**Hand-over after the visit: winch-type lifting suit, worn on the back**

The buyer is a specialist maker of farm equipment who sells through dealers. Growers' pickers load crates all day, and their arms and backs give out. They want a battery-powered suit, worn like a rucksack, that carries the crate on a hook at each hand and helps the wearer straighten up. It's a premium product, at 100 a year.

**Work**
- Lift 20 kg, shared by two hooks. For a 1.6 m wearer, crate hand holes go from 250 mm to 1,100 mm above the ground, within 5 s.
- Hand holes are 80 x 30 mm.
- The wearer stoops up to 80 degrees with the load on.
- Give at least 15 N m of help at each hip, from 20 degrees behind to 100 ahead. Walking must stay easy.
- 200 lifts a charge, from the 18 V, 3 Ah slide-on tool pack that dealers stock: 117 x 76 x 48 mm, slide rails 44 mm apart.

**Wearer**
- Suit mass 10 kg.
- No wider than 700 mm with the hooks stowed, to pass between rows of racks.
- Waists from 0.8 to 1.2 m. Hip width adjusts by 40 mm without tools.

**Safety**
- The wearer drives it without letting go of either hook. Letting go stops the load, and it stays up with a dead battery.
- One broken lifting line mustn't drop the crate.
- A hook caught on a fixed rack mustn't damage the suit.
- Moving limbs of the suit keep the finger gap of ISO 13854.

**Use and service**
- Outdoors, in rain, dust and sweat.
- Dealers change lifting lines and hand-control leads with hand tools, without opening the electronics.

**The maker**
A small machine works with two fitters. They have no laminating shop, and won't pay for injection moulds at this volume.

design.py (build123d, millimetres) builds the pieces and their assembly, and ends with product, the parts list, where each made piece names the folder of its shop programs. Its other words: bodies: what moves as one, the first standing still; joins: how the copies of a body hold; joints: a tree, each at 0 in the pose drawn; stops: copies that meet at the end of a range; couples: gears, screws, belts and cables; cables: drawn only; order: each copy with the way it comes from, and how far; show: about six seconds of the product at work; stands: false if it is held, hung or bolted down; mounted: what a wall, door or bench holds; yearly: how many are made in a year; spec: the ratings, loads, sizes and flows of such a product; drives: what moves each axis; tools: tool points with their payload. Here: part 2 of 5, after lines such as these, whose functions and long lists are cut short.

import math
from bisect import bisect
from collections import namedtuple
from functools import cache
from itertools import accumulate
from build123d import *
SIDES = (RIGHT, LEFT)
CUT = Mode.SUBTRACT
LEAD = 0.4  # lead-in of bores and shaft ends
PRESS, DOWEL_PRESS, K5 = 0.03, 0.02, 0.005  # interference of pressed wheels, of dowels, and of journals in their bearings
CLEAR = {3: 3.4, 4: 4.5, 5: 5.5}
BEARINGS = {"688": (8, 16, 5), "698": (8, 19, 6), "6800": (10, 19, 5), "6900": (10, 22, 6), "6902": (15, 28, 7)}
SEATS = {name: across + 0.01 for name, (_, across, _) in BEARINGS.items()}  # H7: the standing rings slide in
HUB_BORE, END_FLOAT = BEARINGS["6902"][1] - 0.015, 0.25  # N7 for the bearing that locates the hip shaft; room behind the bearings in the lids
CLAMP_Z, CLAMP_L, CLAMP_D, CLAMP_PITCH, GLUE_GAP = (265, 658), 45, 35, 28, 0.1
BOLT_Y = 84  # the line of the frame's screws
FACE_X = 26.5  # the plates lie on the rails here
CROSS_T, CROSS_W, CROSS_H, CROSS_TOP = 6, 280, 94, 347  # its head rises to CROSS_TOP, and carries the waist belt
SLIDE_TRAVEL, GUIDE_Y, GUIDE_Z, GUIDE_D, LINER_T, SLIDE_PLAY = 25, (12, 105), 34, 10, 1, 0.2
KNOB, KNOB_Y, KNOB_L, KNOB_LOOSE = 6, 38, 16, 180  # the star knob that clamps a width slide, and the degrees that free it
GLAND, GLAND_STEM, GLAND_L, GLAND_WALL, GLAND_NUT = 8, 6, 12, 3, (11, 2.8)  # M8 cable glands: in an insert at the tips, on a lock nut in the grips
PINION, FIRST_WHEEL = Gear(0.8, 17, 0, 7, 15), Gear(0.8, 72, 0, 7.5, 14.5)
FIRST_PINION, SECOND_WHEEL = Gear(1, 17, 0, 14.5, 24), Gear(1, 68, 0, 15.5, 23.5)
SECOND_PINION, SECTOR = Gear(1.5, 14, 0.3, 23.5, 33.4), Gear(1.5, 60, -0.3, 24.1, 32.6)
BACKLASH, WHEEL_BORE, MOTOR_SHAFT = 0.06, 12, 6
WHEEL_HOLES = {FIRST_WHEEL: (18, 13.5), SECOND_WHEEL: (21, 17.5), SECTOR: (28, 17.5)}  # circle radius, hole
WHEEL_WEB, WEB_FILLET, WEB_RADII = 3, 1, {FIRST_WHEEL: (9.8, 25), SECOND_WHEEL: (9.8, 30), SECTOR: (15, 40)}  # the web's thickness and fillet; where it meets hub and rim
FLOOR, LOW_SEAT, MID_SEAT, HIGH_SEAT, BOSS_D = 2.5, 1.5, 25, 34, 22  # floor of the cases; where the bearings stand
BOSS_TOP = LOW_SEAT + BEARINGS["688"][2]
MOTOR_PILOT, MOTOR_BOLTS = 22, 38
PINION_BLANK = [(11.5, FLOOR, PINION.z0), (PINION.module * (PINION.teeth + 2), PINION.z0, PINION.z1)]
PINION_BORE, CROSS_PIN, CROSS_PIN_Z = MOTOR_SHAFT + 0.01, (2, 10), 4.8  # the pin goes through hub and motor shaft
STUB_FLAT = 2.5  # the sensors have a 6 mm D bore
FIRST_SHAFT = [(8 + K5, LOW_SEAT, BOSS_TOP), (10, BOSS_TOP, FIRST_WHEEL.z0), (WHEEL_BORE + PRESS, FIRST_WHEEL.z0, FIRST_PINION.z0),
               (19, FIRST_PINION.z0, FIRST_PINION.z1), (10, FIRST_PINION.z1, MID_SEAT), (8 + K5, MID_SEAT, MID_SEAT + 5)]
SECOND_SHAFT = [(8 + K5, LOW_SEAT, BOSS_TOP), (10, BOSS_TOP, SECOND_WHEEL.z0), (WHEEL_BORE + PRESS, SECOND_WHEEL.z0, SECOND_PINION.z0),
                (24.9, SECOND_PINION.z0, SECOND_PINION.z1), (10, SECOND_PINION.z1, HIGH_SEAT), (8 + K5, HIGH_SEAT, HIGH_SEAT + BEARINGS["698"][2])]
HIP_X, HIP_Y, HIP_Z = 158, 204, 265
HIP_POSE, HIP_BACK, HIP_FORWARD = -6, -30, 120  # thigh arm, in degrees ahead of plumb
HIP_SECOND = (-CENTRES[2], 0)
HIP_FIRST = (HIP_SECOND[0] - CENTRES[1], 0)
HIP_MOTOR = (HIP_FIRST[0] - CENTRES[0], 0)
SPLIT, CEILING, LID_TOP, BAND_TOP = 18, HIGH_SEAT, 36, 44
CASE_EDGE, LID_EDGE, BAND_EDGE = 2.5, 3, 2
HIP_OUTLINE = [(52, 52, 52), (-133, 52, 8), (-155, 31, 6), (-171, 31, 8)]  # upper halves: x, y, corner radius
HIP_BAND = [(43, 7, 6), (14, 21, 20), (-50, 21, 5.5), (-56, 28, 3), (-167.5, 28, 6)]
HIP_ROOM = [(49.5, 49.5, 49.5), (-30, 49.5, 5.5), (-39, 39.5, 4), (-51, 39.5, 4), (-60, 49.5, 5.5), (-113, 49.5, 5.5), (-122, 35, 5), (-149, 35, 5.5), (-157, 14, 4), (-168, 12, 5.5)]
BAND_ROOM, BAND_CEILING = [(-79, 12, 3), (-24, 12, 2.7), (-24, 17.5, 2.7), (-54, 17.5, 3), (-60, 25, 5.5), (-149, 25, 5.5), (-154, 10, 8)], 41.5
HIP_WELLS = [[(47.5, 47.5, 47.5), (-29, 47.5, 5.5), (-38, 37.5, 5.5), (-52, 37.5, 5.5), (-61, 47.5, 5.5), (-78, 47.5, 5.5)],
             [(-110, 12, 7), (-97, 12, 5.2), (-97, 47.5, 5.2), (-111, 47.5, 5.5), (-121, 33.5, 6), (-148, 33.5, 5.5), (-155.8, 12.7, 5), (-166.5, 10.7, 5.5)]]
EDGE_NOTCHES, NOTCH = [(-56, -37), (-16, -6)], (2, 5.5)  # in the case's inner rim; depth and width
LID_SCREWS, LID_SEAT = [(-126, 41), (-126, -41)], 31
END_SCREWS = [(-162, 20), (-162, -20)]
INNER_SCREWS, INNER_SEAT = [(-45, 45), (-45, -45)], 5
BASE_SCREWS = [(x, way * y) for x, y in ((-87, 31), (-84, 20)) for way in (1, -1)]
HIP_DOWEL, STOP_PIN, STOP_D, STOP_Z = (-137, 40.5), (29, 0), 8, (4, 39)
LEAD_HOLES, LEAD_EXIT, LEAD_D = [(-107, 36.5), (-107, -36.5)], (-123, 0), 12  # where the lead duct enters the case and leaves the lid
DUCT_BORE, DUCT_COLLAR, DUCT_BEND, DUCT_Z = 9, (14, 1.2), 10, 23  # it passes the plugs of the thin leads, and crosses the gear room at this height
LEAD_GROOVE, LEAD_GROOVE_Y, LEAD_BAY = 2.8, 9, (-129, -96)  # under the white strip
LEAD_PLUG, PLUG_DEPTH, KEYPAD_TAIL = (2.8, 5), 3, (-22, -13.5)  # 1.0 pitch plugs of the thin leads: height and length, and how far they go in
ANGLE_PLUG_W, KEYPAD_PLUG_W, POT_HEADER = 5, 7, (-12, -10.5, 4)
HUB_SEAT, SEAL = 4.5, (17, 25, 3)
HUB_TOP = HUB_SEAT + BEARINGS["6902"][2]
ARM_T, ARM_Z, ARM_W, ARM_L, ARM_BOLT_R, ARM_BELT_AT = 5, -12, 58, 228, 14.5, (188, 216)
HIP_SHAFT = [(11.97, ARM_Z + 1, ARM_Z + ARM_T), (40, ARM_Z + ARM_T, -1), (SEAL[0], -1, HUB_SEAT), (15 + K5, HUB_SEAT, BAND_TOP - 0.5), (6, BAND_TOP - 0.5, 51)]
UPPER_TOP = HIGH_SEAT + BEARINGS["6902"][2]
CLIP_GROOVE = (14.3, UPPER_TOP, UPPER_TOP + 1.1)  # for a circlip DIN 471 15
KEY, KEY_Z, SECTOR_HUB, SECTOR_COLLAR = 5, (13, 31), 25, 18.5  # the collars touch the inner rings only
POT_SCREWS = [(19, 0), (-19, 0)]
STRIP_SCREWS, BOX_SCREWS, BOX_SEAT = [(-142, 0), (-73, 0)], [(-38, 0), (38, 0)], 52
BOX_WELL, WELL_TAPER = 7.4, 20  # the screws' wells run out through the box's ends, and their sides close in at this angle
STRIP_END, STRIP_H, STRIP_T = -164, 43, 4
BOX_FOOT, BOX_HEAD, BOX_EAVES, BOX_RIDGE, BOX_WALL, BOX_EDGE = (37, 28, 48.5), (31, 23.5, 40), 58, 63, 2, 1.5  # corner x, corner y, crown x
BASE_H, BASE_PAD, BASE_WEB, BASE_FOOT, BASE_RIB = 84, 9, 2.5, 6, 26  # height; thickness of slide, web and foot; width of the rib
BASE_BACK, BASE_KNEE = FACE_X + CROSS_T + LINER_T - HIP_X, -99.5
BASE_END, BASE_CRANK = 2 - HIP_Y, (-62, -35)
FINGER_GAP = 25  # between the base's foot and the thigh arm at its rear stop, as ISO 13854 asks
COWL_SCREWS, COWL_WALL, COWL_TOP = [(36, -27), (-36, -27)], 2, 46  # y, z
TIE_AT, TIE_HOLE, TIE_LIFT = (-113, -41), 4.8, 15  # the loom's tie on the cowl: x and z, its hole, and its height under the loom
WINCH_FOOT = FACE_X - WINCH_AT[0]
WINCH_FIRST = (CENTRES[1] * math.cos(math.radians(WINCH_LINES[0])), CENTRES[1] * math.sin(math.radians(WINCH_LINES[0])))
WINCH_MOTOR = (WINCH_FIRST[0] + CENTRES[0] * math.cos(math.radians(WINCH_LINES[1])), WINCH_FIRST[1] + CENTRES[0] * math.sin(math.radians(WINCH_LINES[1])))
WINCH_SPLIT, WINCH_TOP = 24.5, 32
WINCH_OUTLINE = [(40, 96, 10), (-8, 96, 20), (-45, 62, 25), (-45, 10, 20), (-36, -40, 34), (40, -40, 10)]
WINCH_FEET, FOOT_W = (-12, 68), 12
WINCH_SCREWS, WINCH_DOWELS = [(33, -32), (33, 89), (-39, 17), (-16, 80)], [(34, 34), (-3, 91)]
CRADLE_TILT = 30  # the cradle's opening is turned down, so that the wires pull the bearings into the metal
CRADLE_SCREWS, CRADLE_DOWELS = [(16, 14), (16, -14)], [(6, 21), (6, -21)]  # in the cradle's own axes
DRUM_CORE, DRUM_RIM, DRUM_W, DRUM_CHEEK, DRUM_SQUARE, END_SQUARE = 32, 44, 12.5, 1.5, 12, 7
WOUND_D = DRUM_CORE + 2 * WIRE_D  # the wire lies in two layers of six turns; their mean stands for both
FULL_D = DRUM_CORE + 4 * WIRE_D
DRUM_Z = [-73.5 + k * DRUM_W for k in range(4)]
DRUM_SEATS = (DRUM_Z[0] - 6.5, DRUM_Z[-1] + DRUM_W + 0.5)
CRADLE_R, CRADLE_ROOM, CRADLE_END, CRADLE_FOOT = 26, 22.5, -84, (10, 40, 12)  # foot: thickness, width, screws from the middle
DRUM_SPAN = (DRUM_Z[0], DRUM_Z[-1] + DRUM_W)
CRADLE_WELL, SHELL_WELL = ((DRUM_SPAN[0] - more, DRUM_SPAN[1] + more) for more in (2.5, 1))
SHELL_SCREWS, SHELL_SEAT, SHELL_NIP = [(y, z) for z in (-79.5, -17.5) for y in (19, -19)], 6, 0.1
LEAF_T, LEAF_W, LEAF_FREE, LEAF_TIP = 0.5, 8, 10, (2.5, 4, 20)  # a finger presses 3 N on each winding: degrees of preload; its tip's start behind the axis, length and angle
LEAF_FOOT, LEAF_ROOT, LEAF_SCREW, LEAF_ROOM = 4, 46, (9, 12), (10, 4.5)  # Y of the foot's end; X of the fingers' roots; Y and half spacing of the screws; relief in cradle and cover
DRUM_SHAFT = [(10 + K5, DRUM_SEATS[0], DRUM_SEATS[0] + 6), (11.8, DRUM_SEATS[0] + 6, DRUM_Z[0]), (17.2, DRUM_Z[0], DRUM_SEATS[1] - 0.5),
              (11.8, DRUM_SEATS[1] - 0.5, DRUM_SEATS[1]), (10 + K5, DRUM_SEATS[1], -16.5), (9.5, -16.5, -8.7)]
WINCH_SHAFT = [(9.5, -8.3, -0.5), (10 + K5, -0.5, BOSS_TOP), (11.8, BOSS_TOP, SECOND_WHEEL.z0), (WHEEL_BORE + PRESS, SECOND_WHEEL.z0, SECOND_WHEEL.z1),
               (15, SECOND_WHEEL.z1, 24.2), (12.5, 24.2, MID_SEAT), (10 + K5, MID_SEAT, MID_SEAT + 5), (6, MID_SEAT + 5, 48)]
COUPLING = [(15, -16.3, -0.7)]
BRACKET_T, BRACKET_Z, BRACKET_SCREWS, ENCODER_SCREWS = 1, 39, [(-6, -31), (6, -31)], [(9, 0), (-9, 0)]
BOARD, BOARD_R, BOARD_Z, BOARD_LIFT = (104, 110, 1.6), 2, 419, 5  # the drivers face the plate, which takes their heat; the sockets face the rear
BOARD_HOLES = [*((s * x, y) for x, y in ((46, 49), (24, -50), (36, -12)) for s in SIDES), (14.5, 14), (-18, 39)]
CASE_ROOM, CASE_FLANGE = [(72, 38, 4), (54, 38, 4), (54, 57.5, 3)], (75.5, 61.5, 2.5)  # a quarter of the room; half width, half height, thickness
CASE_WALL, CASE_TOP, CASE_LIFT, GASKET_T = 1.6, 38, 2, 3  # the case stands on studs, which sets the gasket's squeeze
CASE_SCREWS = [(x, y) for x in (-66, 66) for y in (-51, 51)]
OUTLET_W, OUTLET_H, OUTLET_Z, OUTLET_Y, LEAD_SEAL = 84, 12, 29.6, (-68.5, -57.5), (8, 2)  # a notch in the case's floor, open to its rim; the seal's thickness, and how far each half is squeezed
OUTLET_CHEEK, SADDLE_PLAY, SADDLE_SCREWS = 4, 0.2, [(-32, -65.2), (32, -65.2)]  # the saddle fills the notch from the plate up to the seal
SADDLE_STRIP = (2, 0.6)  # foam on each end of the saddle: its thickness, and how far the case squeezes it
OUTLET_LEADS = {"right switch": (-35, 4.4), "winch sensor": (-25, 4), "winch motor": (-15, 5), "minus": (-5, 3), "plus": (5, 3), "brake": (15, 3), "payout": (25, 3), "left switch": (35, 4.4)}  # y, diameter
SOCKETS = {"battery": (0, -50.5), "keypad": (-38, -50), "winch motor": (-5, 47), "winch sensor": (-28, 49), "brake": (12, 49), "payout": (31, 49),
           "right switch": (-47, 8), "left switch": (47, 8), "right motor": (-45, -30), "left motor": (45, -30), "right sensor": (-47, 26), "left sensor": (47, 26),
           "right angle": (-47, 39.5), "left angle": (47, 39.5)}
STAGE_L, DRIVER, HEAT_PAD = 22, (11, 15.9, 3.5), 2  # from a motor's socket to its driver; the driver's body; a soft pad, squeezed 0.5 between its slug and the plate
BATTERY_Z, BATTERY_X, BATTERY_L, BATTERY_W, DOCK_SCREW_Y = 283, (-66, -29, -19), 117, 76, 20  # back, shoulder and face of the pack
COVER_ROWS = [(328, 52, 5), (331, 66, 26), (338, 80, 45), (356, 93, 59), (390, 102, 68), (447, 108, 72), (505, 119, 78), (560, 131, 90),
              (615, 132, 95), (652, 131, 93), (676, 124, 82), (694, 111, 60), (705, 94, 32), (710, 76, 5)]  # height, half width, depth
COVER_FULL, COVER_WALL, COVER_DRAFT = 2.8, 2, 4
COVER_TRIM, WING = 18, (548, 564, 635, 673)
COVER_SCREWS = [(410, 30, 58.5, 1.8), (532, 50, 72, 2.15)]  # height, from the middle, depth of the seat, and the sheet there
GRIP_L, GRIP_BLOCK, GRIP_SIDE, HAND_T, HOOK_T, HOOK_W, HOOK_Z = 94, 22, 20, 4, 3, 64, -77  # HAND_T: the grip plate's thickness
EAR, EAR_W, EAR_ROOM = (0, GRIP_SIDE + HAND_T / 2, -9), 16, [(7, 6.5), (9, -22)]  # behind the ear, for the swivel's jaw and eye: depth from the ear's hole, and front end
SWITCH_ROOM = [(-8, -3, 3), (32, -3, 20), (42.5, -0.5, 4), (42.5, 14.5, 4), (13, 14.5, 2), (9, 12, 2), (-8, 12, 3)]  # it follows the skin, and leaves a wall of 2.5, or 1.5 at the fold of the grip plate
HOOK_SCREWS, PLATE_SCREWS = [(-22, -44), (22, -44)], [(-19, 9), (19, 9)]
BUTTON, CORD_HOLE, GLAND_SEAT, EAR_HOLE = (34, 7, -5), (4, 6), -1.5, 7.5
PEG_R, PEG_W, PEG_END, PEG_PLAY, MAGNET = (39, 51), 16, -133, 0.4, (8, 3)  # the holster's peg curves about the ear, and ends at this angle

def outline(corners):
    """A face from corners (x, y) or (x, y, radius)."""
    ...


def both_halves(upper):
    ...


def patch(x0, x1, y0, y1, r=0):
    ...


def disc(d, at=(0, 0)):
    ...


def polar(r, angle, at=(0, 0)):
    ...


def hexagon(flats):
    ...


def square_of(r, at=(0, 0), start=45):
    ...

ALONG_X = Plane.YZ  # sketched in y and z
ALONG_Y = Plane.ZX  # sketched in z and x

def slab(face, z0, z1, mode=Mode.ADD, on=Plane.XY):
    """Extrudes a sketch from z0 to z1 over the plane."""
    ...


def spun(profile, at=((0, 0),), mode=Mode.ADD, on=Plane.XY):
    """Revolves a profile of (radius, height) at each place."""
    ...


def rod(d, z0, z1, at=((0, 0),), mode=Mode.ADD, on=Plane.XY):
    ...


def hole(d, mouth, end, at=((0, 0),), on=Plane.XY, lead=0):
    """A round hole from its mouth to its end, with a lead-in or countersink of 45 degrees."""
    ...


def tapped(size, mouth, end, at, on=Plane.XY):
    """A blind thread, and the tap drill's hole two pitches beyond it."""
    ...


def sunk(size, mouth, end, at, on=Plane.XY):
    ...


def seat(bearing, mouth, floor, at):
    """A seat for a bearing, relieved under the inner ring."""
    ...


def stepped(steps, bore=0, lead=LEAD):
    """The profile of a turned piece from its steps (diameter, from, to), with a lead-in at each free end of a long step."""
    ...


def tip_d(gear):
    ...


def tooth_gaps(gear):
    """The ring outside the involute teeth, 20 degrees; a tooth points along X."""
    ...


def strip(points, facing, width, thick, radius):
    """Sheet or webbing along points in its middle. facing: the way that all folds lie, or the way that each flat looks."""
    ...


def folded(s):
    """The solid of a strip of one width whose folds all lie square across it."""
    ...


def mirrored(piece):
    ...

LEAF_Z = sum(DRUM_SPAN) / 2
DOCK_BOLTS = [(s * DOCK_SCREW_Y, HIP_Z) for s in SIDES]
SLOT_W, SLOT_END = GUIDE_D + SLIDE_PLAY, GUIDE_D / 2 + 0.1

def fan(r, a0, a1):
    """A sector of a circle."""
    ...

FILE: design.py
# ======================================================================== Gears and shafts
def wheel_holes(gear):
    return [polar(WHEEL_HOLES[gear][0], a) for a in ((-66, -22, 22, 66) if gear == SECTOR else range(0, 360, 60))]


def wheel_recess(gear):
    hub, rim = WEB_RADII[gear]
    whole = fan(rim, -60, 60) + [disc(rim - hub, polar((hub + rim) / 2, a)) for a in (-60, 60)] if gear == SECTOR else disc(2 * rim)
    return whole - disc(2 * hub)


@cache
def recess_room(gear):
    with BuildPart() as part:
        slab(wheel_recess(gear), gear.z0 + WHEEL_WEB, gear.z1)
        fillet(part.edges().group_by(Axis.Z)[0], WEB_FILLET)
    return part.part


def wheel(gear):
    with BuildPart() as part:
        spun(stepped([(tip_d(gear), gear.z0, gear.z1)], WHEEL_BORE))
        add(recess_room(gear), mode=CUT)
        hole(WHEEL_HOLES[gear][1], gear.z0, gear.z1, wheel_holes(gear))
        slab(tooth_gaps(gear), gear.z0, gear.z1, CUT)
    return part.part


def toothed(profile, gear):
    with BuildPart() as part:
        spun(profile)
        slab(tooth_gaps(gear), gear.z0, gear.z1, CUT)
    return part.part


@cache
def make_motor_pinion():
    with BuildPart() as part:
        add(toothed(stepped(PINION_BLANK, PINION_BORE), PINION))
        hole(CROSS_PIN[0] - DOWEL_PRESS, -PINION_BLANK[0][0], PINION_BLANK[0][0], [(0, CROSS_PIN_Z)], ALONG_X)
    return part.part


@cache
def make_first_wheel():
    return wheel(FIRST_WHEEL)


@cache
def make_second_wheel():
    return wheel(SECOND_WHEEL)


@cache
def make_first_shaft():
    return toothed(stepped(FIRST_SHAFT), FIRST_PINION)


@cache
def make_second_shaft():
    return toothed(stepped(SECOND_SHAFT), SECOND_PINION)


SECTOR_BLANK = [(SECTOR_COLLAR, HUB_TOP, HUB_TOP + 1), (SECTOR_HUB, HUB_TOP + 1, SECTOR.z0), (tip_d(SECTOR), SECTOR.z0, SECTOR.z1), (SECTOR_COLLAR, SECTOR.z1, HIGH_SEAT)]
KEYWAY_TO, SECTOR_BORE = 9.8, 15.02


def sector_gap():
    """The room in which the stop pin travels: each end face meets it at one end of the hip's range."""
    a, off = 180 - (HIP_FORWARD - HIP_BACK) / 2, STOP_D / 2 + 0.02
    face = lambda r: polar(off, a - 90, polar(r, a))
    return outline(both_halves([(-SECTOR_HUB / 2 - 3, 15, 8), (*face(15), 5.5), face(55), (-55, 55)]))


@cache
def make_sector():
    with BuildPart() as part:
        spun(stepped(SECTOR_BLANK, SECTOR_BORE))
        slab(sector_gap(), SECTOR.z0, SECTOR.z1, CUT)
        add(recess_room(SECTOR), mode=CUT)
        hole(WHEEL_HOLES[SECTOR][1], SECTOR.z0, SECTOR.z1, wheel_holes(SECTOR))
        slab(patch(0, KEYWAY_TO, -KEY / 2, KEY / 2), HUB_TOP, HIGH_SEAT, CUT)
        slab(tooth_gaps(SECTOR), SECTOR.z0, SECTOR.z1, CUT)
    return part.part


KEY_FLOOR = 4.5


@cache
def make_hip_shaft():
    d, z0, z1 = CLIP_GROOVE
    with BuildPart() as part:
        spun(stepped(HIP_SHAFT))
        spun([(d / 2, z0), (9, z0), (9, z1), (d / 2, z1)], mode=CUT)
        slab(patch(-KEY / 2, KEY / 2, *KEY_Z, KEY / 2), KEY_FLOOR, 9, CUT, ALONG_X)
        slab(patch(STUB_FLAT, 4, -4, 4), BAND_TOP, 52, CUT)  # drives the potentiometer
        hole(5, *HIP_SHAFT[1][1:], square_of(ARM_BOLT_R))
    return part.part


def squared(size, z0, z1):
    slab(patch(-9, 9, -9, 9) - patch(-size / 2, size / 2, -size / 2, size / 2), z0, z1, CUT)


SQUARE_PLAY = 0.06


@cache
def make_transmission_shaft():
    with BuildPart() as part:
        spun(stepped(WINCH_SHAFT))
        squared(END_SQUARE - SQUARE_PLAY, *WINCH_SHAFT[0][1:])
        slab(patch(STUB_FLAT, 4, -4, 4), BRACKET_Z - 1, 50, CUT)  # drives the encoder
    return part.part


@cache
def make_drum_shaft():
    with BuildPart() as part:
        spun(stepped(DRUM_SHAFT))
        squared(DRUM_SQUARE, *DRUM_SHAFT[2][1:])
        squared(END_SQUARE - SQUARE_PLAY, *DRUM_SHAFT[-1][1:])
    return part.part


@cache
def make_coupling():
    with BuildPart() as part:
        spun(stepped(COUPLING, END_SQUARE))
        slab(patch(-END_SQUARE / 2, END_SQUARE / 2, -END_SQUARE / 2, END_SQUARE / 2), *COUPLING[0][1:], CUT)
    return part.part


DRUM_BORE, NIPPLE_R, NIPPLE_HOLE = DRUM_SQUARE + 0.1, 10, 4.5


@cache
def make_drum():
    """With the cover off, a new wire is drawn through the stepped hole until its nipple seats; two turns stay on when it is paid out."""
    with BuildPart() as part:
        spun(stepped([(DRUM_RIM, 0, DRUM_W)], DRUM_BORE))
        spun([(DRUM_CORE / 2, DRUM_CHEEK), (DRUM_RIM, DRUM_CHEEK), (DRUM_RIM, DRUM_W - DRUM_CHEEK), (DRUM_CORE / 2, DRUM_W - DRUM_CHEEK)], mode=CUT)
        slab(patch(-DRUM_BORE / 2, DRUM_BORE / 2, -DRUM_BORE / 2, DRUM_BORE / 2), 0, DRUM_W, CUT)
        spun([(0, -DRUM_RIM), (NIPPLE_HOLE / 2, -DRUM_RIM), (NIPPLE_HOLE / 2, 0), (0, 0.3 * NIPPLE_HOLE)], [(NIPPLE_R, DRUM_W / 2)], CUT, ALONG_X)
        hole(2, 0, DRUM_RIM, [(NIPPLE_R, DRUM_W / 2)], ALONG_X)
    return part.part


# ======================================================================== Winch housing
def winch_room():
    return disc(73) + disc(62.4, WINCH_FIRST) + disc(47, WINCH_MOTOR) + disc(33, (12, 40))


def motor_face(at):
    hole(MOTOR_PILOT, 0, FLOOR, [at], lead=LEAD)
    hole(CLEAR[4], 0, FLOOR, square_of(MOTOR_BOLTS / 2, at))


def tilted(points):
    """Points of the cradle, in the winch's axes."""
    return [polar(y, 90 - CRADLE_TILT, polar(x, -CRADLE_TILT)) for x, y in points]


@cache
def make_winch_case():
    feet = [c for y in WINCH_FEET for c in ((40, y - FOOT_W / 2, 7.5), (WINCH_FOOT, y - FOOT_W / 2, 1), (WINCH_FOOT, y + FOOT_W / 2, 1), (40, y + FOOT_W / 2, 7.5))]
    with BuildPart() as part:
        slab(outline(WINCH_OUTLINE + feet), 0, WINCH_SPLIT)
        slab(winch_room(), FLOOR, WINCH_SPLIT, CUT)
        rod(BOSS_D + 3, FLOOR, BOSS_TOP)
        rod(BOSS_D, FLOOR, BOSS_TOP, [WINCH_FIRST])
        seat("688", BOSS_TOP, LOW_SEAT, WINCH_FIRST)
        hole(SEATS["6800"], BOSS_TOP, LOW_SEAT, lead=LEAD)
        hole(16.5, LOW_SEAT, 0)
        motor_face(WINCH_MOTOR)
        hole(CLEAR[4], 0, FLOOR, tilted(CRADLE_SCREWS))
        hole(3 - DOWEL_PRESS, 0, FLOOR, tilted(CRADLE_DOWELS))
        tapped(4, WINCH_SPLIT, WINCH_SPLIT - 10, WINCH_SCREWS)
        hole(4 - DOWEL_PRESS, WINCH_SPLIT, WINCH_SPLIT - 7, WINCH_DOWELS, lead=LEAD)
        tapped(4, WINCH_FOOT, WINCH_FOOT - 9, [(y, WINCH_SPLIT / 2) for y in WINCH_FEET], ALONG_X)
    return part.part


WINCH_CEILING, MID_FLOOR = WINCH_TOP - 3, MID_SEAT + BEARINGS["688"][2] + END_FLOAT


@cache
def make_winch_lid():
    with BuildPart() as part:
        slab(outline(WINCH_OUTLINE), WINCH_SPLIT, WINCH_TOP)
        slab(winch_room(), WINCH_SPLIT, WINCH_CEILING, CUT)
        rod(BOSS_D + 3, WINCH_SPLIT, WINCH_CEILING)
        rod(BOSS_D, WINCH_SPLIT, WINCH_CEILING, [WINCH_FIRST])
        seat("688", WINCH_SPLIT, MID_FLOOR, WINCH_FIRST)
        seat("6800", WINCH_SPLIT, MID_FLOOR, (0, 0))
        hole(8, WINCH_SPLIT, WINCH_TOP)
        hole(CLEAR[4], WINCH_SPLIT, WINCH_TOP, WINCH_SCREWS)
        hole(4.02, WINCH_SPLIT, WINCH_TOP, WINCH_DOWELS, lead=LEAD)
        hole(3, WINCH_CEILING, WINCH_TOP, BRACKET_SCREWS)
    return part.part


CRADLE_BOLTS = [(way * CRADLE_FOOT[2], CRADLE_END + CRADLE_FOOT[0] / 2) for way in (-1, 1)]
WIRE_SLOTS = [(z + DRUM_W / 2, WOUND_D / 2) for z in DRUM_Z]
LEAF_SPAN = (DRUM_SPAN[0] + 1, DRUM_SPAN[1] - 1)
WELL_FILLET, CRADLE_SHOULDER, CRADLE_NECK = 4, DRUM_SEATS[1] + BEARINGS["6900"][2] + 0.1, 19.5
UPRIGHT_X, UPRIGHT_Y = (Plane((0, 0, 0), *(Vector(v).rotate(Axis.Z, CRADLE_TILT) for v in (p.x_dir, p.z_dir))) for p in (ALONG_X, ALONG_Y))  # the winch's axes, seen from the cradle


@cache
def make_drum_cradle():
    """Half a drum, open to the back and downward; the wires leave through its top. It passes the rims closer than a slack wire is thick."""
    thick, width, _ = CRADLE_FOOT
    with BuildPart() as part:
        slab(fan(CRADLE_R, -90, 90), CRADLE_END, 0)
        foot = (fan(CRADLE_R, -90, 90) + Rot(0, 0, CRADLE_TILT) * outline(both_halves([(WINCH_FOOT, width / 2, 2), (14, width / 2)]))).face()
        slab(foot.fillet_2d(6, [v for v in foot.vertices() if v.X > 1 and abs(math.hypot(v.X, v.Y) - CRADLE_R) < 0.01]), CRADLE_END, CRADLE_END + thick)
        spun([(0, CRADLE_WELL[0]), (CRADLE_ROOM, CRADLE_WELL[0], WELL_FILLET), (CRADLE_ROOM, CRADLE_WELL[1], WELL_FILLET), (0, CRADLE_WELL[1])], mode=CUT)
        slab(patch(0, 2 * CRADLE_R, *LEAF_SPAN), 0, LEAF_ROOM[0], CUT, ALONG_X)
        hole(BEARINGS["6900"][1], CRADLE_END, CRADLE_SHOULDER)
        hole(CRADLE_NECK, CRADLE_SHOULDER, 0)
        tapped(4, 0, -9, CRADLE_SCREWS)
        hole(3.02, 0, -6, CRADLE_DOWELS)
        tapped(3, 0, 8, SHELL_SCREWS, ALONG_X)
        tapped(4, WINCH_FOOT, WINCH_FOOT - 9, CRADLE_BOLTS, UPRIGHT_X)
        hole(8, -CRADLE_R, 0, WIRE_SLOTS, UPRIGHT_Y)
    return part.part


@cache
def make_drum_cover():
    """Clear. It stands just off the cradle, so that its screws nip both bearings, and it drains at its lowest line."""
    d, width = BEARINGS["6900"][1:]
    with BuildPart() as part:
        slab(fan(CRADLE_R - 0.5, 90, 270) & patch(-CRADLE_R, -SHELL_NIP, -CRADLE_R, CRADLE_R), CRADLE_END, -0.5)
        hole(2 * CRADLE_ROOM, *SHELL_WELL)
        hole(d - 2.5, CRADLE_END + 2, -0.5)
        hole(d, DRUM_SEATS[0] - 0.1, DRUM_SEATS[1] + width + 0.1)
        hole(2 * CRADLE_ROOM, -13, -3)
        slab(patch(0, 2 * CRADLE_R, *LEAF_SPAN), 0, -LEAF_ROOM[1], CUT, ALONG_X)
        hole(CLEAR[3], 0, -SHELL_SEAT, SHELL_SCREWS, ALONG_X)
        hole(6.2, -SHELL_SEAT, -CRADLE_R, SHELL_SCREWS, ALONG_X)
        hole(3, CRADLE_R, 0, [(z, 0) for z in DRUM_Z[1:]], UPRIGHT_Y)
    return part.part


LEAF_Y, LEAF_X = (FULL_D + LEAF_T) / 2, WINCH_FOOT - LEAF_T / 2
LEAF = strip([(*p, LEAF_Z) for p in ((LEAF_X, LEAF_FOOT), (LEAF_X, LEAF_Y), (-LEAF_TIP[0], LEAF_Y), polar(LEAF_TIP[1], 180 - LEAF_TIP[2], (-LEAF_TIP[0], LEAF_Y)))], (0, 0, 1),
             DRUM_Z[-1] - DRUM_Z[0] + LEAF_W, LEAF_T, 4.5 * LEAF_T)


@cache
def make_drum_leaf():
    """A spring comb under the drums: each finger keeps one wire's turns down on its core when the wire goes slack."""
    gap = (DRUM_W - LEAF_W) / 2
    with BuildPart() as part:
        add(folded(LEAF))
        for z in DRUM_Z[1:]:
            slab(patch(z - gap, z + gap, -DRUM_RIM, LEAF_ROOT, gap), 0, DRUM_RIM, CUT, ALONG_Y)
        hole(CLEAR[3], WINCH_FOOT, WINCH_FOOT - LEAF_T, [(LEAF_SCREW[0], LEAF_Z + way * LEAF_SCREW[1]) for way in (-1, 1)], ALONG_X)
    return part.part


BRACKET = strip([(0, y, z - BRACKET_T / 2) for y, z in ((-37, WINCH_TOP + BRACKET_T), (-24, WINCH_TOP + BRACKET_T), (-16, BRACKET_Z), (13, BRACKET_Z))], (1, 0, 0), 26, BRACKET_T, 1.5)


@cache
def make_encoder_bracket():
    with BuildPart() as part:
        add(folded(BRACKET))
        hole(CLEAR[3], WINCH_TOP, BRACKET_Z, BRACKET_SCREWS + ENCODER_SCREWS)
        hole(8, WINCH_TOP, BRACKET_Z)
    return part.part

# ======================================================================== Hip units: the same pieces, turned over, serve both sides
# Each takes 10 g of lithium EP2 grease on its three meshes and its lip seal, as does the winch; the split is closed with anaerobic flange sealant
def edge_notches():
    floor = HIP_OUTLINE[0][1] - NOTCH[0]
    return [patch(a, b, way * floor, way * (floor + 12), 3.2) for a, b in EDGE_NOTCHES for way in (1, -1)]


@cache
def make_hip_case():
    with BuildPart() as part:
        slab(outline(both_halves(HIP_OUTLINE)), 0, SPLIT)
        chamfer(part.edges().group_by(Axis.Z)[0], CASE_EDGE)
        slab(outline(both_halves(HIP_ROOM)), BOSS_TOP, SPLIT, CUT)
        for well in HIP_WELLS:
            slab(outline(both_halves(well)), FLOOR, BOSS_TOP, CUT)
        for notch in edge_notches():
            slab(notch, 0, NOTCH[1], CUT)
        rod(BOSS_D, FLOOR, BOSS_TOP, [HIP_SECOND])
        slab(outline(both_halves([(STOP_PIN[0] + 7.5, 5.5, 5.5), (-17, 24, 17)])), FLOOR, HUB_TOP)
        for at in (HIP_FIRST, HIP_SECOND):
            seat("688", BOSS_TOP, LOW_SEAT, at)
        hole(HUB_BORE, HUB_TOP, HUB_SEAT, lead=LEAD)
        hole(SEAL[1], 0, HUB_SEAT, lead=LEAD)
        hole(STOP_D - DOWEL_PRESS, HUB_TOP, STOP_Z[0], [STOP_PIN], lead=LEAD)
        hole(4 - DOWEL_PRESS, SPLIT, SPLIT - 7, [HIP_DOWEL], lead=LEAD)
        motor_face(HIP_MOTOR)
        hole(LEAD_D, 0, FLOOR, LEAD_HOLES)
        hole(5, 0, BOSS_TOP, BASE_SCREWS)
        tapped(4, SPLIT, SPLIT - 9, LID_SCREWS + END_SCREWS)
        hole(CLEAR[4], 0, SPLIT, INNER_SCREWS)
        hole(7.5, 0, INNER_SEAT, INNER_SCREWS)
    return part.part


@cache
def make_hip_lid():
    with BuildPart() as part:
        slab(outline(both_halves(HIP_OUTLINE)), SPLIT, LID_TOP)
        fillet(part.edges().group_by(Axis.Z)[-1], LID_EDGE)
        slab(outline(both_halves(HIP_BAND)), LID_TOP, BAND_TOP)
        fillet(part.edges().group_by(Axis.Z)[-1], BAND_EDGE)
        slab(outline(both_halves(HIP_ROOM)), SPLIT, CEILING, CUT)
        slab(outline(both_halves(BAND_ROOM)), CEILING, BAND_CEILING, CUT)
        rod(BOSS_D, MID_SEAT, BAND_CEILING, [HIP_FIRST])
        rod(9, CEILING, BAND_CEILING, STRIP_SCREWS[:1])
        seat("688", MID_SEAT, MID_FLOOR, HIP_FIRST)
        seat("698", CEILING, SECOND_SHAFT[-1][2] + END_FLOAT, HIP_SECOND)
        hole(SEATS["6902"], CEILING, UPPER_TOP + END_FLOAT, lead=LEAD)
        hole(SEAL[1], CEILING, BAND_TOP)
        hole(STOP_D + 0.02, CEILING, STOP_Z[1] + 0.5, [STOP_PIN], lead=LEAD)
        hole(4.02, SPLIT, SPLIT + 7, [HIP_DOWEL], lead=LEAD)
        hole(LEAD_D, BAND_CEILING, BAND_TOP, [LEAD_EXIT], lead=LEAD)
        hole(CLEAR[4], SPLIT, BAND_TOP, LID_SCREWS + END_SCREWS)
        hole(9, LID_TOP, LID_SEAT, LID_SCREWS)
        hole(8, BAND_TOP, LID_TOP, END_SCREWS)
        tapped(4, SPLIT, SPLIT + 9, INNER_SCREWS)
        tapped(3, BAND_TOP, BAND_TOP - 5.5, STRIP_SCREWS + BOX_SCREWS + POT_SCREWS)
    return part.part


@cache
def make_lead_duct():
    """Takes the thin leads, plugs and all, across the shut gear room. Bonded in the case and sealed in the lid; X points from its foot to its head."""
    run, r, (collar, thick) = math.dist(LEAD_HOLES[0], LEAD_EXIT), LEAD_D / 2 - GLUE_GAP, DUCT_COLLAR
    with BuildPart() as part:
        with BuildLine(Plane.XZ):
            FilletPolyline((0, 0), (0, DUCT_Z), (run, DUCT_Z), (run, BAND_TOP), radius=DUCT_BEND)
        with BuildSketch():
            Circle(r)
            Circle(DUCT_BORE / 2, mode=CUT)
        sweep()
        for x, z, mouth, way in ((0, FLOOR, 0, 1), (run, BAND_CEILING - 0.2, BAND_TOP, -1)):
            spun([(r - 0.5, z), (collar / 2, z), (collar / 2, z + way * thick), (r - 0.5, z + way * thick)], [(x, 0)])
            hole(DUCT_BORE, mouth, mouth + way, [(x, 0)], lead=LEAD)
    return part.part


def box_section(z, wall):
    """The white box at height z: straight above and below, bowed at both ends."""
    t = (z - LID_TOP) / (BOX_RIDGE - LID_TOP)
    x, y, crown = (a + (b - a) * t - wall for a, b in zip(BOX_FOOT, BOX_HEAD))
    return Wire([e for k in (1, -1) for e in (Edge.make_line((-k * x, k * y, z), (k * x, k * y, z)), Edge.make_three_point_arc((k * x, k * y, z), (k * crown, 0, z), (k * x, -k * y, z)))])


def white_box(wall, foot):
    fall = (BOX_RIDGE - BOX_EAVES) / 24 * 30
    with BuildPart() as part:
        add(Solid.make_loft([box_section(foot, wall), box_section(BOX_RIDGE + 1, wall)], ruled=True))
        slab(outline([(-30, 30), (30, 30), (30, BOX_RIDGE - fall - wall), (0, BOX_RIDGE - wall), (-30, BOX_RIDGE - fall - wall)]), -60, 60, Mode.INTERSECT, ALONG_X)
        if not wall:
            fillet([e for e in part.edges() if e.center().Z > foot + 1], BOX_EDGE)
    return part.part


KEYPAD_PLANE = Plane((0, BOX_FOOT[1], LID_TOP), (1, 0, 0), (0, BOX_RIDGE - LID_TOP, BOX_FOOT[1] - BOX_HEAD[1]))
KEYPAD_SINK = 0.6
KEYPAD_SOCKET = Pos(*KEYPAD_TAIL, -KEYPAD_SINK - PLUG_DEPTH - 1.5) * Rot(180, 0, 0)  # the mouths of the sockets; Z points out of them
POT_SOCKET = Plane(POT_HEADER, (0, 1, 0), (-1, 0, 0)).location


def plug_section(width, more=0):
    return patch(-width / 2 - more, width / 2 + more, -LEAD_PLUG[0] / 2 - more, LEAD_PLUG[0] / 2 + more)


def keypad_outline(more=0):
    return outline([(-32 - more, -3 + more, 1), (32 + more, -3 + more, 1), (28 + more, -20 - more, 1), (-28 - more, -20 - more, 1)])


def screw_well():
    """A drop, which points along X."""
    r = BOX_WELL / 2
    upper, lower, tip = polar(r, 90 - WELL_TAPER), polar(r, WELL_TAPER - 90), (r / math.sin(math.radians(WELL_TAPER)), 0)
    return Face(Wire([Edge.make_three_point_arc(upper, (-r, 0), lower), Edge.make_line(lower, tip), Edge.make_line(tip, upper)]))


@cache
def make_left_hip_cover():
    top, box = BAND_TOP + STRIP_T, white_box(0, LID_TOP + 0.2)
    with BuildPart() as part:
        slab(outline(both_halves([(-36, STRIP_H / 2), (STRIP_END, STRIP_H / 2, STRIP_H / 2)])), BAND_TOP, top)
        fillet(part.edges().group_by(Axis.Z)[-1].filter_by(lambda e: e.center().X < -40), 1.5)
        add(box)
        add(white_box(BOX_WALL, LID_TOP - 1), mode=CUT)
        add([Solid.make_cylinder(5.5, 30, Plane((x, y, BAND_TOP))) & box for x, y in BOX_SCREWS])
        slab(outline(both_halves([(43.4, 7.4, 6), (14, 21.4, 20), (-60, 21.4)])), LID_TOP, BAND_TOP, CUT)
        reach = LEAD_GROOVE_Y + LEAD_GROOVE / 2  # the thin leads lie under the strip, from the duct to the box
        slab(patch(*LEAD_BAY, -reach, reach, 6), BAND_TOP, BAND_TOP + LEAD_GROOVE, CUT)
        for way in (1, -1):
            slab(patch(LEAD_BAY[1] - 8, -30, way * (reach - LEAD_GROOVE), way * reach), BAND_TOP, BAND_TOP + LEAD_GROOVE, CUT)
        hole(CLEAR[3], BAND_TOP, BOX_RIDGE, STRIP_SCREWS + BOX_SCREWS)
        hole(6.6, top, BAND_TOP + 1.8, STRIP_SCREWS, lead=0.8)
        for x, y in BOX_SCREWS:
            slab(Pos(x, y) * Rot(0, 0, 180 * (x < 0)) * screw_well(), BOX_SEAT, BOX_RIDGE, CUT)
    return part.part


@cache
def make_right_hip_cover():
    with BuildPart() as part:
        add(make_left_hip_cover())
        slab(keypad_outline(0.3), -KEYPAD_SINK, 1, CUT, KEYPAD_PLANE)
        slab(Pos(*KEYPAD_TAIL) * plug_section(KEYPAD_PLUG_W, 0.9), -4, 1, CUT, KEYPAD_PLANE)  # for the keypad's socket
    return part.part


GUIDES = [(z, y - HIP_Y) for y in GUIDE_Y for z in (GUIDE_Z, -GUIDE_Z)]
KNOB_HOLES = [(way * GUIDE_Z, KNOB_Y - HIP_Y) for way in (1, -1)]
PAD_END, FOOT_END = GUIDE_Y[1] + 8 - HIP_Y, -78
BASE_WINDOW = patch(7 - GUIDE_Z, GUIDE_Z - 7, BASE_END + 7, BOLT_Y + 8 - HIP_Y, 8)  # a driver reaches the cross member's screws here


def base_profile(rib):
    """Sketched in z and x: the slide, the cranked web and the foot, with or without the rib that takes the drive's torque."""
    (a, b), pad = BASE_CRANK, BASE_BACK + BASE_PAD
    back = [(BASE_END, pad, 1), (BASE_END, BASE_BACK, 1), (a, BASE_BACK, 10), (b, BASE_KNEE, 7.5), (0, BASE_KNEE, 1), (0, FOOT_END), (-BASE_FOOT, FOOT_END)]
    if rib:
        return outline([*back, (-BASE_FOOT, BASE_KNEE + 16, 5.2), (b - 6.5, BASE_KNEE + 16, 15), (a - 5, BASE_BACK + 17, 15), (PAD_END + 7, BASE_BACK + 17, 20), (PAD_END - 21, pad, 20)])
    lean = BASE_WEB * math.tan(math.atan2(BASE_KNEE - BASE_BACK, b - a) / 2)
    return outline([*back, (-BASE_FOOT, BASE_KNEE + BASE_WEB, 5.2), (b - lean, BASE_KNEE + BASE_WEB, 10), (a - lean, BASE_BACK + BASE_WEB, 7.5),
                    (PAD_END + 10, BASE_BACK + BASE_WEB, 8), (PAD_END, pad, 3)])


def foot_outline():
    """Its corners are cut back along the thigh arm's edge."""
    swing = math.radians(-HIP_BACK)
    edge = lambda y: -(ARM_W / 2 + FINGER_GAP + y * math.sin(swing)) / math.cos(swing)
    corner = (-FOOT_END * math.cos(swing) - ARM_W / 2 - FINGER_GAP) / math.sin(swing)
    return outline(both_halves([(FOOT_END, corner), (edge(BASE_H), BASE_H), (BASE_BACK, BASE_H)]))


@cache
def make_hip_base():
    with BuildPart() as part:
        slab(base_profile(False), -BASE_H / 2, BASE_H / 2, on=ALONG_Y)
        slab(base_profile(True), -BASE_RIB / 2, BASE_RIB / 2, on=ALONG_Y)
        slab(foot_outline(), BASE_END, 0, Mode.INTERSECT)
        slab(BASE_WINDOW, BASE_BACK, BASE_BACK + 2 * BASE_PAD, CUT, ALONG_X)
        hole(5, BASE_BACK, BASE_BACK + BASE_PAD, GUIDES, ALONG_X)
        hole(KNOB, BASE_BACK, BASE_BACK + BASE_PAD, KNOB_HOLES, ALONG_X)
        hole(CLEAR[5], -BASE_FOOT, 0, BASE_SCREWS)
        hole(CLEAR[3], BASE_KNEE, BASE_KNEE + BASE_WEB, COWL_SCREWS, ALONG_X)
    return part.part


@cache
def make_slide_liner():
    with BuildPart() as part:
        slab(patch(-BASE_H / 2, BASE_H / 2, BASE_END + 1, PAD_END, 3), 0, LINER_T)
        slab(BASE_WINDOW, 0, LINER_T, CUT)
        hole(SLOT_W, 0, LINER_T, GUIDES)
        hole(KNOB + 1, 0, LINER_T, KNOB_HOLES)
    return part.part


GUIDE_L = CROSS_T + LINER_T + SLIDE_PLAY
GUIDE = [(17, -2.5, 0), (GUIDE_D, 0, GUIDE_L)]


@cache
def make_slide_guide():
    with BuildPart() as part:
        spun(stepped(GUIDE, CLEAR[5]))
    return part.part


def cowl_body(wall, z0):
    """Round the motor as far as its end, then drawn in toward the upright."""
    section = lambda z, top, corner, back: Pos(0, 0, z) * outline(both_halves([(-90, top - wall), (corner + wall / 2, top - wall, 8 - wall), (back + wall, 18 - wall / 2, 8 - wall)])).outer_wire()
    return Solid.make_loft([section(z0, COWL_TOP, -139, -168), section(-46 + wall / 2, COWL_TOP, -139, -168), section(-73 + wall, 44, -130, -139 - 1.5 * wall)], ruled=True)


@cache
def make_motor_cowl():
    a, b = BASE_CRANK
    with BuildPart() as part:
        add(cowl_body(0, -0.2))
        add(cowl_body(COWL_WALL, 1), mode=CUT)
        for y, z in COWL_SCREWS:
            slab(patch(y - math.copysign(4.5, y), math.copysign(45, y), z - 4.5, z + 4.5), -110, -95, on=ALONG_X)
        slab(outline([(a, BASE_BACK - 0.3), (b + 0.3, BASE_KNEE), (2, BASE_KNEE), (2, -80), (-80, -80), (-80, BASE_BACK - 0.3)]), -50, 50, CUT, ALONG_Y)
        slab(patch(-80, CROSS_W / 2 - HIP_Y + 1, FACE_X - HIP_X - 0.5, -80), -50, 50, CUT, ALONG_Y)  # passes behind the cross member's end
        hole(2.3, BASE_KNEE, -108, COWL_SCREWS, ALONG_X)
        slab(patch(-23, -5, -112, -90, 4), -50, 50, CUT, ALONG_Y)  # the cables come in at the top; the same notch drains the bottom
        hole(TIE_HOLE, -COWL_TOP, COWL_TOP, [TIE_AT[::-1]], ALONG_Y)  # for the loom's tie; in both walls, as the cowl serves either side
    return part.part


ARM_BOLTS = square_of(ARM_BOLT_R, start=0)


@cache
def make_thigh_arm():
    with BuildPart() as part:
        slab(outline(both_halves([(ARM_L, 18, 14), (140, ARM_W / 2, 200), (8, ARM_W / 2, 30), (-22, 14, 14)])), 0, ARM_T)
        slab(patch(144, 180, -13, 13, 10), 0, ARM_T, CUT)
        hole(12, 0, ARM_T)
        sunk(5, 0, ARM_T, ARM_BOLTS)
        hole(4, 0, ARM_T, [(x, 0) for x in ARM_BELT_AT])
    return part.part


# ======================================================================== Controller, battery dock and back cover
BOARD_X = FACE_X - BOARD_LIFT - BOARD[2]
CASE_POSTS = [(s * COVER_SCREWS[0][1], COVER_SCREWS[0][0] - BOARD_Z) for s in SIDES]
CASE_POST_TOP = FACE_X + COVER_SCREWS[0][2]
DRIVERS = {name: (polar(-STAGE_L, turn, SOCKETS[f"{name} motor"]), turn) for name, turn in (("right", 180), ("left", 0), ("winch", 90))}


@cache
def make_controller_board():
    with BuildPart() as part:
        slab(patch(-BOARD[0] / 2, BOARD[0] / 2, -BOARD[1] / 2, BOARD[1] / 2, BOARD_R), 0, BOARD[2])
        hole(3.2, 0, BOARD[2], BOARD_HOLES)
    return part.part


def case_room(wall=0):
    quarter = [(x + wall, y + wall, r + wall * (-1) ** k) for k, (x, y, r) in enumerate(CASE_ROOM)]
    return outline(both_halves([*quarter, *((-x, y, r) for x, y, r in quarter[::-1])]))


def case_flange():
    w, h, _ = CASE_FLANGE
    return patch(-w, w, -h, h, 6) - case_room()


SADDLE_TOP, SADDLE_END = OUTLET_Z - OUTLET_H / 2, OUTLET_W / 2 - SADDLE_STRIP[0] + SADDLE_STRIP[1]


@cache
def make_controller_case():
    """Shut above and at the sides; it slides on over the plugged leads, which leave downward between two seals. Two posts for the back cover stand on a rib from wall to wall."""
    w, flange_top, half = CASE_ROOM[0][0], CASE_LIFT + CASE_FLANGE[2], OUTLET_W / 2
    with BuildPart() as part:
        slab(case_room(CASE_WALL), CASE_LIFT, CASE_TOP)
        slab(case_flange(), CASE_LIFT, flange_top)
        slab(patch(-half - OUTLET_CHEEK, half + OUTLET_CHEEK, OUTLET_Y[0], OUTLET_Y[1] + 5, 2), CASE_LIFT, CASE_TOP)
        slab(case_room(), 0, CASE_TOP - CASE_WALL, CUT)
        slab(patch(-half, half, *OUTLET_Y), 0, SADDLE_TOP + OUTLET_H, CUT)
        spun([(0, CASE_TOP), (9, CASE_TOP), (6, CASE_TOP + 8), (6, CASE_POST_TOP), (0, CASE_POST_TOP)], CASE_POSTS)
        rib = [(CASE_TOP - 1, w + 1), (CASE_TOP, w + 1), (CASE_TOP + 13, CASE_POSTS[1][0] + 4)]
        slab(outline(both_halves(rib)), CASE_POSTS[0][1] - 1.5, CASE_POSTS[0][1] + 1.5, on=ALONG_Y)
        hole(CLEAR[3], CASE_LIFT, flange_top, CASE_SCREWS)
        hole(5, CASE_POST_TOP, CASE_POST_TOP - 11, CASE_POSTS)
    return part.part


@cache
def make_lead_saddle():
    """Stays on the plate with one half of the seal, and presses the gasket where the case is notched."""
    half = SADDLE_END - CASE_WALL
    with BuildPart() as part:
        slab(patch(-SADDLE_END, SADDLE_END, *OUTLET_Y), 0, SADDLE_TOP)
        slab(patch(-half, half, OUTLET_Y[0] + CASE_WALL, 0), CASE_LIFT + CASE_WALL, SADDLE_TOP - CASE_WALL, CUT)
        rod(6.4, 0, SADDLE_TOP, SADDLE_SCREWS)
        slab(patch(-OUTLET_W, OUTLET_W, -CASE_FLANGE[1] - SADDLE_PLAY, 0), 0, CASE_LIFT, CUT)
        hole(2.3, 0, 10, SADDLE_SCREWS)
    return part.part


@cache
def make_saddle_strip():
    """Closed-cell foam, from the gasket up to the lead seal."""
    width, squeeze = LEAD_SEAL
    with BuildPart() as part:
        slab(patch(CASE_LIFT, SADDLE_TOP - squeeze, -width / 2, width / 2), 0, SADDLE_STRIP[0])
    return part.part


@cache
def make_case_gasket():
    """Closed-cell foam, squeezed by a third."""
    with BuildPart() as part:
        slab(case_flange(), 0, GASKET_T)
        hole(4.2, 0, GASKET_T, CASE_SCREWS)
    return part.part


@cache
def make_lead_seal():
    """Closed-cell foam: one half is stuck in the case and one on the saddle, and they part when the case comes off."""
    thick, squeeze = LEAD_SEAL
    with BuildPart() as part:
        slab(patch(-OUTLET_W / 2 - squeeze, OUTLET_W / 2 + squeeze, 0, OUTLET_H / 2 + squeeze), -thick / 2, thick / 2)
        for y, d in OUTLET_LEADS.values():
            hole(d, -thick, thick, [(y, 0)])
    return part.part


DOCK_STOP, DOCK_RAIL, CONTACTS, CATCH_Y = BATTERY_L / 2, 22, (40, 13), -36  # rails 44 apart, for the slide of the 18 V pack
DOCK_MOUTH, DOCK_LEAD, DOCK_FLARE = -47, 6, (2.2, 1.5)  # the rails' lead-in: its start, its length, and how far it opens in height and in depth


def dock_way(y, dz=0, dx=0):
    """The section in which the pack slides."""
    _, shoulder, face = BATTERY_X
    wall, lip = DOCK_RAIL + 3.3 + dz, DOCK_RAIL - 0.7 + dz
    half = [(wall, face + 0.3 + dx), (wall, shoulder + 4.2 - dx), (lip, shoulder + 4.2 - dx), (lip, shoulder + 0.3 + dx), (40, shoulder + 0.3 + dx), (40, shoulder - 5)]
    return Wire.make_polygon([(x, y, z) for x, z in both_halves([(x, z) for z, x in half])])


@cache
def make_battery_dock():
    """The pack slides in from the right. Drawn about the pack's middle."""
    _, shoulder, face = BATTERY_X
    foot = HIP_Z - BATTERY_Z
    with BuildPart() as part:
        slab(patch(DOCK_MOUTH, DOCK_STOP + 4, -31, 31), face + 0.3, face + 4.3, on=ALONG_X)
        slab(outline([(-31, face + 4), (16, face + 4), (foot + 14, FACE_X - 8), (foot + 14, FACE_X), (foot - 13, FACE_X)]), -30, 30, on=ALONG_Y)
        slab(outline([(-27, face + 4.3, 2), (8, face + 4.3, 2), (foot + 10, FACE_X - 13, 2), (-27, FACE_X - 13, 2)]), -31, 31, CUT, ALONG_Y)
        for way in (1, -1):
            lip = [(DOCK_RAIL + 3.3, face + 1), (DOCK_RAIL + 3.3, shoulder + 4.2), (DOCK_RAIL - 0.7, shoulder + 4.2), (DOCK_RAIL - 0.7, shoulder + 0.3), (31, shoulder + 0.3), (31, face + 1)]
            slab(outline([(way * z, x) for z, x in lip]), DOCK_MOUTH, DOCK_STOP + 1, on=ALONG_Y)
        add(Solid.make_loft([dock_way(DOCK_MOUTH, *DOCK_FLARE), dock_way(DOCK_MOUTH + DOCK_LEAD)], ruled=True), mode=CUT)
        slab(patch(DOCK_STOP + 0.1, DOCK_STOP + 4, -29, 29), shoulder + 0.3, face + 1, on=ALONG_X)
        slab(patch(CONTACTS[0] - 0.1, DOCK_STOP - 1.9, -CONTACTS[1] - 0.1, CONTACTS[1] + 0.1), face, face + 5, CUT, ALONG_X)
        slab(patch(CATCH_Y - 0.2, CATCH_Y + 5.2, -9, 9), face, face + 5, CUT, ALONG_X)
        hole(6, FACE_X, FACE_X - 13.5, [(y, foot) for y, _ in DOCK_BOLTS], ALONG_X)
    return part.part


def evenly(rows, count):
    """Rows at even steps along the line through the given ones."""
    run = [0, *accumulate(math.dist(a, b) for a, b in zip(rows, rows[1:]))]
    spots = [(min(bisect(run, s) - 1, len(rows) - 2), s) for s in (run[-1] * k / (count - 1) for k in range(count))]
    return [tuple(a + (b - a) * (s - run[i]) / (run[i + 1] - run[i]) for a, b in zip(rows[i], rows[i + 1])) for i, s in spots]


def flowing(rows, each=40):
    """A smooth line through the rows, finely stepped."""
    steps = [math.dist(a, b) for a, b in zip(rows, rows[1:])]
    rates = [[(v - u) / h for u, v in zip(a, b)] for a, b, h in zip(rows, rows[1:], steps)]
    slopes = [rates[0], *([2 * p * q / (p + q) if p * q > 0 else 0 for p, q in zip(a, b)] for a, b in zip(rates, rates[1:])), rates[-1]]
    return [tuple((1 + 2 * t) * (1 - t) ** 2 * a + t * (1 - t) ** 2 * h * p + t * t * (3 - 2 * t) * b + t * t * (t - 1) * h * q for a, b, p, q in zip(rows[k], rows[k + 1], slopes[k], slopes[k + 1]))
            for k, h in enumerate(steps) for t in (i / each for i in range(each))] + [rows[-1]]


def cover_section(x, half, depth, rim):
    lean, high = math.tan(math.radians(COVER_DRAFT)) * depth, depth - rim
    rise = [(math.copysign(abs(math.cos(t)) ** (2 / COVER_FULL), math.cos(t)), abs(math.sin(t)) ** (2 / COVER_FULL)) for t in (k * math.pi / 400 for k in range(401))]
    points = evenly([(x, (half - lean * r) * c, rim + high * r) for c, r in rise], 17)
    step = math.dist(points[0], points[1])
    arch = Edge.make_spline([Vector(p) for p in points], [Vector(0, -lean, way * high).normalized() * step for way in (1, -1)], parameters=list(range(17)), scale=False)
    return Wire([arch, Edge.make_line(points[-1], points[0])])


@cache
def cover_body(wall, rim=-6):
    """X up, Z to the rear; with a wall, the room inside it."""
    rows = flowing(COVER_ROWS)
    if wall:
        within = lambda z, i: min(r[i] - math.sqrt(wall ** 2 - (r[0] - z) ** 2) for r in rows if abs(r[0] - z) <= wall)
        rows = [(z, within(z, 1), within(z, 2)) for z, *_ in rows if rows[0][0] + wall <= z <= rows[-1][0] - wall]
    return Solid.make_loft([cover_section(*r, rim) for r in evenly(rows, 36)])


def dimples(z, y, depth, sheet=0):
    """A pair of screw wells, on the tool or on the outside of the sheet."""
    floor, r = depth + sheet, 6.5 + sheet * 14 / 26 if sheet else 9
    spun([(0, floor), (r, floor, 2 if sheet else 3), (r + 14, floor + 26), (0, floor + 26)], [(z, y), (z, -y)], CUT)


def cover_trim():
    """What is trimmed off the rim, seen from the side; the wings stay."""
    a, b, c, d = WING
    return outline([(-20, 310), (COVER_TRIM, 310), (COVER_TRIM, a, 5.5), (0, b), (0, c), (COVER_TRIM, d, 5.5), (COVER_TRIM, 730), (-20, 730)])


@cache
def cover_room():
    with BuildPart() as part:
        add(cover_body(COVER_WALL))
        for z, y, depth, _ in COVER_SCREWS:
            dimples(z, y, depth)
    return part.part


@cache
def make_back_cover():
    with BuildPart() as part:
        add(cover_body(0))
        slab(cover_trim(), -150, 150, CUT, ALONG_Y)
        for pair in COVER_SCREWS:
            dimples(*pair)
            fillet([e for e in part.edges(Select.LAST) if e.geom_type == GeomType.BSPLINE], 3)
        add(cover_room(), mode=CUT)
        hole(CLEAR[4], 0, 100, [(z, s * y) for z, y, *_ in COVER_SCREWS for s in SIDES])
    return part.part


POST_L = FACE_X + COVER_SCREWS[1][2]
POST = [(10, 0, POST_L)]


@cache
def make_cover_post():
    with BuildPart() as part:
        spun(stepped(POST))
        tapped(4, 0, 10, [(0, 0)])
        tapped(4, POST_L, POST_L - 10, [(0, 0)])
    return part.part


# ======================================================================== Hand pieces
def grip_section(x, top, back, foot):
    corners = [(GRIP_SIDE, top, 2), (back + 16, top, 12), (back, top - 22, 28), (back + 7, foot, 4), (GRIP_SIDE, foot)]
    return ALONG_X.location * Pos(0, 0, x) * outline(corners).outer_wire()


PEG_TIP = Plane((0, *polar(sum(PEG_R) / 2, PEG_END, EAR[1:])), (1, 0, 0), (0, *polar(1, PEG_END - 90)))


def peg(more=0):
    """Sketched in y and z."""
    return Pos(*EAR[1:]) * (fan(PEG_R[1] + more, PEG_END, -110) - disc(2 * (PEG_R[0] - more)))


@cache
def make_right_grip():
    x, y, z = BUTTON
    with BuildPart() as part:
        add(Solid.make_loft([grip_section(-GRIP_L / 2, -10, -16, -66), grip_section(-16, -1, -21, -66), grip_section(18, 0, -22, -66), grip_section(GRIP_L / 2, -2, -17, -60)]))
        slab(outline([(-HAND_T - 0.2, -80), (30, -80), (30, -GRIP_BLOCK + 10 + HAND_T), (GRIP_SIDE - HAND_T, -GRIP_BLOCK), (-HAND_T - 0.2, -GRIP_BLOCK, 2)]), -60, 60, CUT, ALONG_X)
        slab(outline([(22, 30), (22, -3, 4), (60, -3), (60, 30)]), z, 5, CUT)
        slab(outline(SWITCH_ROOM), -GRIP_BLOCK - 2, z - 2.5, CUT)
        rod(7, -GRIP_BLOCK, z - 2, PLATE_SCREWS[1:])
        for way in (1, -1):
            slab(patch(-57, -29, way * 12, way * 30, 4), -11, 0, CUT, ALONG_Y)  # room for the hook's nuts
        slab(peg(PEG_PLAY), -PEG_W / 2 - PEG_PLAY, PEG_W / 2 + PEG_PLAY, CUT, ALONG_X)
        hole(MAGNET[0] + 2 * GLUE_GAP, 0, MAGNET[1], on=PEG_TIP)
        for depth, end in EAR_ROOM:
            slab(patch(EAR[1] - depth, 30, EAR[2] - depth, 10, 2 * depth - 12), -GRIP_L, end, CUT, ALONG_X)
        hole(2.3, -GRIP_BLOCK, -GRIP_BLOCK + 10, PLATE_SCREWS)
        hole(12, z, z - 3, [(x, y)])
        hole(14, 2, GLAND_SEAT, [CORD_HOLE])
        hole(GLAND + 0.4, GLAND_SEAT, z - 3, [CORD_HOLE])
        slab(Pos(*CORD_HOLE) * hexagon(GLAND_NUT[0] + 0.4), GLAND_SEAT - GLAND_WALL, z - 3, CUT)  # keeps the lock nut from turning
    return part.part


def make_left_grip():
    return mirrored(make_right_grip())


LEG_Z, LEG_END = -GRIP_BLOCK - HAND_T / 2, -62
PEG_WINDOW = patch(-57.5, -37.2, -PEG_W / 2 - PEG_PLAY, PEG_W / 2 + PEG_PLAY, 0.5)
GRIP_PLATE = strip([(0, -HAND_T / 2, LEG_END), (0, -HAND_T / 2, LEG_Z), (0, EAR[1], LEG_Z), (0, EAR[1], 0)], (1, 0, 0), GRIP_L - 6, HAND_T, 1.5 * HAND_T)
HOOK = strip([(0, HOOK_T / 2, -32), (0, HOOK_T / 2, HOOK_Z - HOOK_T / 2), (0, 26, HOOK_Z - HOOK_T / 2), (0, 36, -64)], (1, 0, 0), HOOK_W, HOOK_T, 1.5 * HOOK_T)


@cache
def make_grip_plate():
    """Carries the load from the hook to the strap, and closes the grip from below."""
    with BuildPart() as part:
        add(folded(GRIP_PLATE))
        for way in (1, -1):
            slab(patch(way * HOOK_W / 2, way * 60, -5, HAND_T), LEG_END, 0, CUT)
        slab(patch(LEG_END, 10, -60, 60) - patch(LEG_END - EAR_W, EAR[2] + EAR_W / 2, -EAR_W / 2, EAR_W / 2, EAR_W / 2), GRIP_SIDE - HAND_T, 30, CUT, ALONG_Y)
        hole(EAR_HOLE, GRIP_SIDE, GRIP_SIDE + HAND_T, [(EAR[2], EAR[0])], ALONG_Y)
        slab(PEG_WINDOW, -HAND_T, 0, CUT, ALONG_Y)
        hole(5.4, -HAND_T, 0, [(z, x) for x, z in HOOK_SCREWS], ALONG_Y)
        hole(CLEAR[3], -GRIP_BLOCK, -GRIP_BLOCK - HAND_T, PLATE_SCREWS)
    return part.part

@cache
def make_crate_hook():
    with BuildPart() as part:
        add(folded(HOOK))
        hole(CLEAR[4], 0, HOOK_T, [(z, x) for x, z in HOOK_SCREWS], ALONG_Y)
        slab(PEG_WINDOW, 0, HOOK_T, CUT, ALONG_Y)
    return part.part
